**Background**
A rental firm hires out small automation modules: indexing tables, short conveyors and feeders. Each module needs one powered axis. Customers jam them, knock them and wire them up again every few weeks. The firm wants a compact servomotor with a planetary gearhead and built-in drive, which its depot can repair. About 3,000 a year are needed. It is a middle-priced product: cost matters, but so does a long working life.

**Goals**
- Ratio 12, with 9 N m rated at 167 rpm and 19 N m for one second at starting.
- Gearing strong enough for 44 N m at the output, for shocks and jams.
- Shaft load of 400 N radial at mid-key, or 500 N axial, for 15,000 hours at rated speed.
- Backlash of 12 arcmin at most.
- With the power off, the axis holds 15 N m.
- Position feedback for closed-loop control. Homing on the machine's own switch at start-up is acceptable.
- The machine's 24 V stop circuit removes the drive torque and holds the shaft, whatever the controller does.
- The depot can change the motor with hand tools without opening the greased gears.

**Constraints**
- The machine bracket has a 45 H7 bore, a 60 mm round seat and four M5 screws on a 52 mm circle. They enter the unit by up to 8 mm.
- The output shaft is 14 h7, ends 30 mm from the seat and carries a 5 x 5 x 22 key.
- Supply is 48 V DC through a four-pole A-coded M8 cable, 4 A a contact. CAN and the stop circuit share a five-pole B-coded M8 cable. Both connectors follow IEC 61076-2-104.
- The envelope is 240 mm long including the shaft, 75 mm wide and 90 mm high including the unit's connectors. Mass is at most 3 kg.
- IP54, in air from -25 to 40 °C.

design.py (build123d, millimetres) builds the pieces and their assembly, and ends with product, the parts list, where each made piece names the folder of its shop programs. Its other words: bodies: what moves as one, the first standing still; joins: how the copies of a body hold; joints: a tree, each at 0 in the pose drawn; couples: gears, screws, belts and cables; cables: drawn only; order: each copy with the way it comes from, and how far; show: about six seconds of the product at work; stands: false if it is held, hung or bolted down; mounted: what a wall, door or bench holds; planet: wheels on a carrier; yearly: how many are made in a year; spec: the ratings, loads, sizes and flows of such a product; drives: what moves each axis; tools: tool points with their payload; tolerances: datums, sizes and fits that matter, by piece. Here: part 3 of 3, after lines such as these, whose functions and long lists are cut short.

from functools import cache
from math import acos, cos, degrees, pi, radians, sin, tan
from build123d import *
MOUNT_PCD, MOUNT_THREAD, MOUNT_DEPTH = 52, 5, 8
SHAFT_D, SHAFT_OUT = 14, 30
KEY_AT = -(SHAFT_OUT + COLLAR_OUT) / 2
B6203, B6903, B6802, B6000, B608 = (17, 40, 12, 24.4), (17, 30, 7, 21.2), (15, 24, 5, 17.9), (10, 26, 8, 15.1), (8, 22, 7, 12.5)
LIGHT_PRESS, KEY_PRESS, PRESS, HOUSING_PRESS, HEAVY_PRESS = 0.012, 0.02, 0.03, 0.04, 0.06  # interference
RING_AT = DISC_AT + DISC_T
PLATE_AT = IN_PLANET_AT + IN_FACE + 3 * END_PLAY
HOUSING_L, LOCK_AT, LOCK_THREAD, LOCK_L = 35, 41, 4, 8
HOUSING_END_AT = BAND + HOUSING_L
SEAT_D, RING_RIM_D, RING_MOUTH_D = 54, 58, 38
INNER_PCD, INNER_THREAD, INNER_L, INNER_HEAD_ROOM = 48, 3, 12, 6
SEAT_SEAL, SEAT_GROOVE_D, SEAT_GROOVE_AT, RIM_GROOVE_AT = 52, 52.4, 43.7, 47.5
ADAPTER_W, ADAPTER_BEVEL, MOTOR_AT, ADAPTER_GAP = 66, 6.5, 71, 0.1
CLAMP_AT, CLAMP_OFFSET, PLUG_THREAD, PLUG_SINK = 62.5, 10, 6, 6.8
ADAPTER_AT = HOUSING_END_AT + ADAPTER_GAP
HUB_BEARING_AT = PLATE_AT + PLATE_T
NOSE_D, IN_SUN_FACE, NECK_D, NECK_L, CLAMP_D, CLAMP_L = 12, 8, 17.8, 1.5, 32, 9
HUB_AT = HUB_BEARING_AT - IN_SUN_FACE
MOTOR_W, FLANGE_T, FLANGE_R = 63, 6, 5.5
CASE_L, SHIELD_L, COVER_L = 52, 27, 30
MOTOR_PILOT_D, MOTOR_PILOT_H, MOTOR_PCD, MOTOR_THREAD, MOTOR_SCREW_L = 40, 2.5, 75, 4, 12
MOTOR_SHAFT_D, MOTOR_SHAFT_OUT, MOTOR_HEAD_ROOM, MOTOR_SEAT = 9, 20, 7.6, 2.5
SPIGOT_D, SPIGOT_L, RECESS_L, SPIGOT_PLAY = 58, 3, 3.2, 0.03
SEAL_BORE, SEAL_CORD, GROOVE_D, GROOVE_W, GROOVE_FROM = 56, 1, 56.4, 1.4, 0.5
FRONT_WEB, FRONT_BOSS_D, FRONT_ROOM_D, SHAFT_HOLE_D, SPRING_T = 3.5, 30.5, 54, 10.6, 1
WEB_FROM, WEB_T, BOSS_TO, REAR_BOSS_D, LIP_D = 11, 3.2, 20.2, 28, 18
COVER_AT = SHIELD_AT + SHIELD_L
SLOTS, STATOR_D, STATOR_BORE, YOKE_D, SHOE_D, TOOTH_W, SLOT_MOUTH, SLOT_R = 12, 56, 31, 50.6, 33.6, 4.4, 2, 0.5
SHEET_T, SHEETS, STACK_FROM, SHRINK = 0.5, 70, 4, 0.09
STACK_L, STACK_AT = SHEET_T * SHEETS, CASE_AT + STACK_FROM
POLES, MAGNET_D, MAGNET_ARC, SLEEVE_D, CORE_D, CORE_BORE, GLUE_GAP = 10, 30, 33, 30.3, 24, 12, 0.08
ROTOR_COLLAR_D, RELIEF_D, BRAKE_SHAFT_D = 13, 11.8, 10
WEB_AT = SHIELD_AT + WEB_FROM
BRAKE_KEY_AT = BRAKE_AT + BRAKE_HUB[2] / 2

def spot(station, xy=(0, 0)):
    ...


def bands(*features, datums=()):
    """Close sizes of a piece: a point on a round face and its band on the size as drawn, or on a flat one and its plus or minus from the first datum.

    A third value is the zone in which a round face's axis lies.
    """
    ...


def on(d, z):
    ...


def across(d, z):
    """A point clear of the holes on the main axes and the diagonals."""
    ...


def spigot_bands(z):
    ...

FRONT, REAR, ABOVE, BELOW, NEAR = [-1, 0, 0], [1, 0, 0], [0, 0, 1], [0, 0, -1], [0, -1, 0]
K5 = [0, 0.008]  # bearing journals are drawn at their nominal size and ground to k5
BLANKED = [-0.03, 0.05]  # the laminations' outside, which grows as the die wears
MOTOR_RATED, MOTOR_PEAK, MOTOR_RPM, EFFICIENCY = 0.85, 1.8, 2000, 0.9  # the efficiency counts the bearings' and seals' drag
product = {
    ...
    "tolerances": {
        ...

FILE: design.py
        "Input ring": bands((across(SEAT_D - SPIGOT_PLAY, LOCK_AT - RING_AT), "js6"), (across(RING_RIM_D - SPIGOT_PLAY, PLATE_AT - RING_AT - 1), "js6"),
                            (across(SEAT_GROOVE_D, SEAT_GROOVE_AT + GROOVE_W / 2 - RING_AT), "h9"),
                            (across(GROOVE_D, RIM_GROOVE_AT + GROOVE_W / 2 - RING_AT), "h9"),
                            (across(INNER_PCD, 0), 0.03), (across(INNER_PCD, PLATE_AT - RING_AT), 0.03),
                            datums=[across(RING_RIM_D - 2, HOUSING_END_AT - RING_AT), across(SEAT_D - SPIGOT_PLAY, LOCK_AT - RING_AT)]),
        "Clamping hub": bands(((0, -MOTOR_SHAFT_D / 2, CLAMP_AT - HUB_AT), "H7"), (on(NOSE_D + PRESS, IN_SUN_FACE / 2), "js6"),
                              (on(B6802[0], IN_SUN_FACE + B6802[2] / 2), K5)),
        "Adapter": bands((across(RING_RIM_D, RIM_GROOVE_AT - ADAPTER_AT), "H6"), (across(B6802[1], HUB_BEARING_AT + B6802[2] / 2 - ADAPTER_AT), "H6"),
                         (across(MOTOR_PILOT_D, MOTOR_AT - MOTOR_PILOT_H / 2 - ADAPTER_AT), "H7"), (across(ADAPTER_W - 3, 0), 0.03),
                         datums=[across(INNER_PCD, HUB_BEARING_AT - ADAPTER_AT), across(RING_RIM_D, RIM_GROOVE_AT - ADAPTER_AT)]),
        "Front shield": bands((across(MOTOR_PILOT_D - SPIGOT_PLAY, -MOTOR_PILOT_H / 2), "js6"), (across(B6000[1], SPRING_T + B6000[2] / 2), "H6"),
                              *spigot_bands(FLANGE_T)),
        "Motor case": bands((across(STATOR_D, STACK_FROM + STACK_L / 2), "JS7"), (across(SPIGOT_D, RECESS_L / 2), "H7"), *spigot_bands(CASE_L)),
        "Rear shield": bands((across(SPIGOT_D, RECESS_L / 2), "H7"), (across(B608[1], WEB_FROM + B608[2] / 2), "H6"), *spigot_bands(SHIELD_L)),
        "Rear cover": bands((across(SPIGOT_D, RECESS_L / 2), "H8")),
        "Stator lamination": bands((across(STATOR_D + SHRINK, SHEET_T / 2), BLANKED)),
        "Rotor shaft": bands((on(MOTOR_SHAFT_D, CLAMP_AT - MOTOR_AT), "h6"), (on(B6000[0], SPRING_T + B6000[2] / 2), K5),
                             (on(CORE_BORE + PRESS, STACK_AT - MOTOR_AT + STACK_L / 2), "js6"), (on(BRAKE_SHAFT_D, BRAKE_KEY_AT - MOTOR_AT), "h6"),
                             (on(B608[0], WEB_AT - MOTOR_AT + B608[2] / 2), K5)),
        "Rotor core": bands((on(CORE_BORE, STACK_L / 2), "JS7"), (on(CORE_D - GLUE_GAP, STACK_L / 2), "js8")),
    },
    "stands": False,
    "mounted": ["Output flange-1"],
    "spec": {
        "size": [SHAFT_OUT + COVER_AT + COVER_L, ADAPTER_W, None],
        "grams": 2400,  # estimate: gearhead 1.1 kg and motor 1.3 kg
        "volts": 48, "watts": 206, "ip": 54, "celsius": [-25, 40], "ambient": 40, "rpm": MOTOR_RPM,
        "mates": [["Output flange-1", f"PCD {MOUNT_PCD}"]],
        "loads": [{"on": "Output shaft-1", "newtons": 400, "way": BELOW, "at": spot(KEY_AT)},
                  {"on": "Output shaft-1", "newtons": 500, "way": REAR, "at": spot(-SHAFT_OUT)},
                  {"joint": "output", "newton_metres": 44}],
    },
}
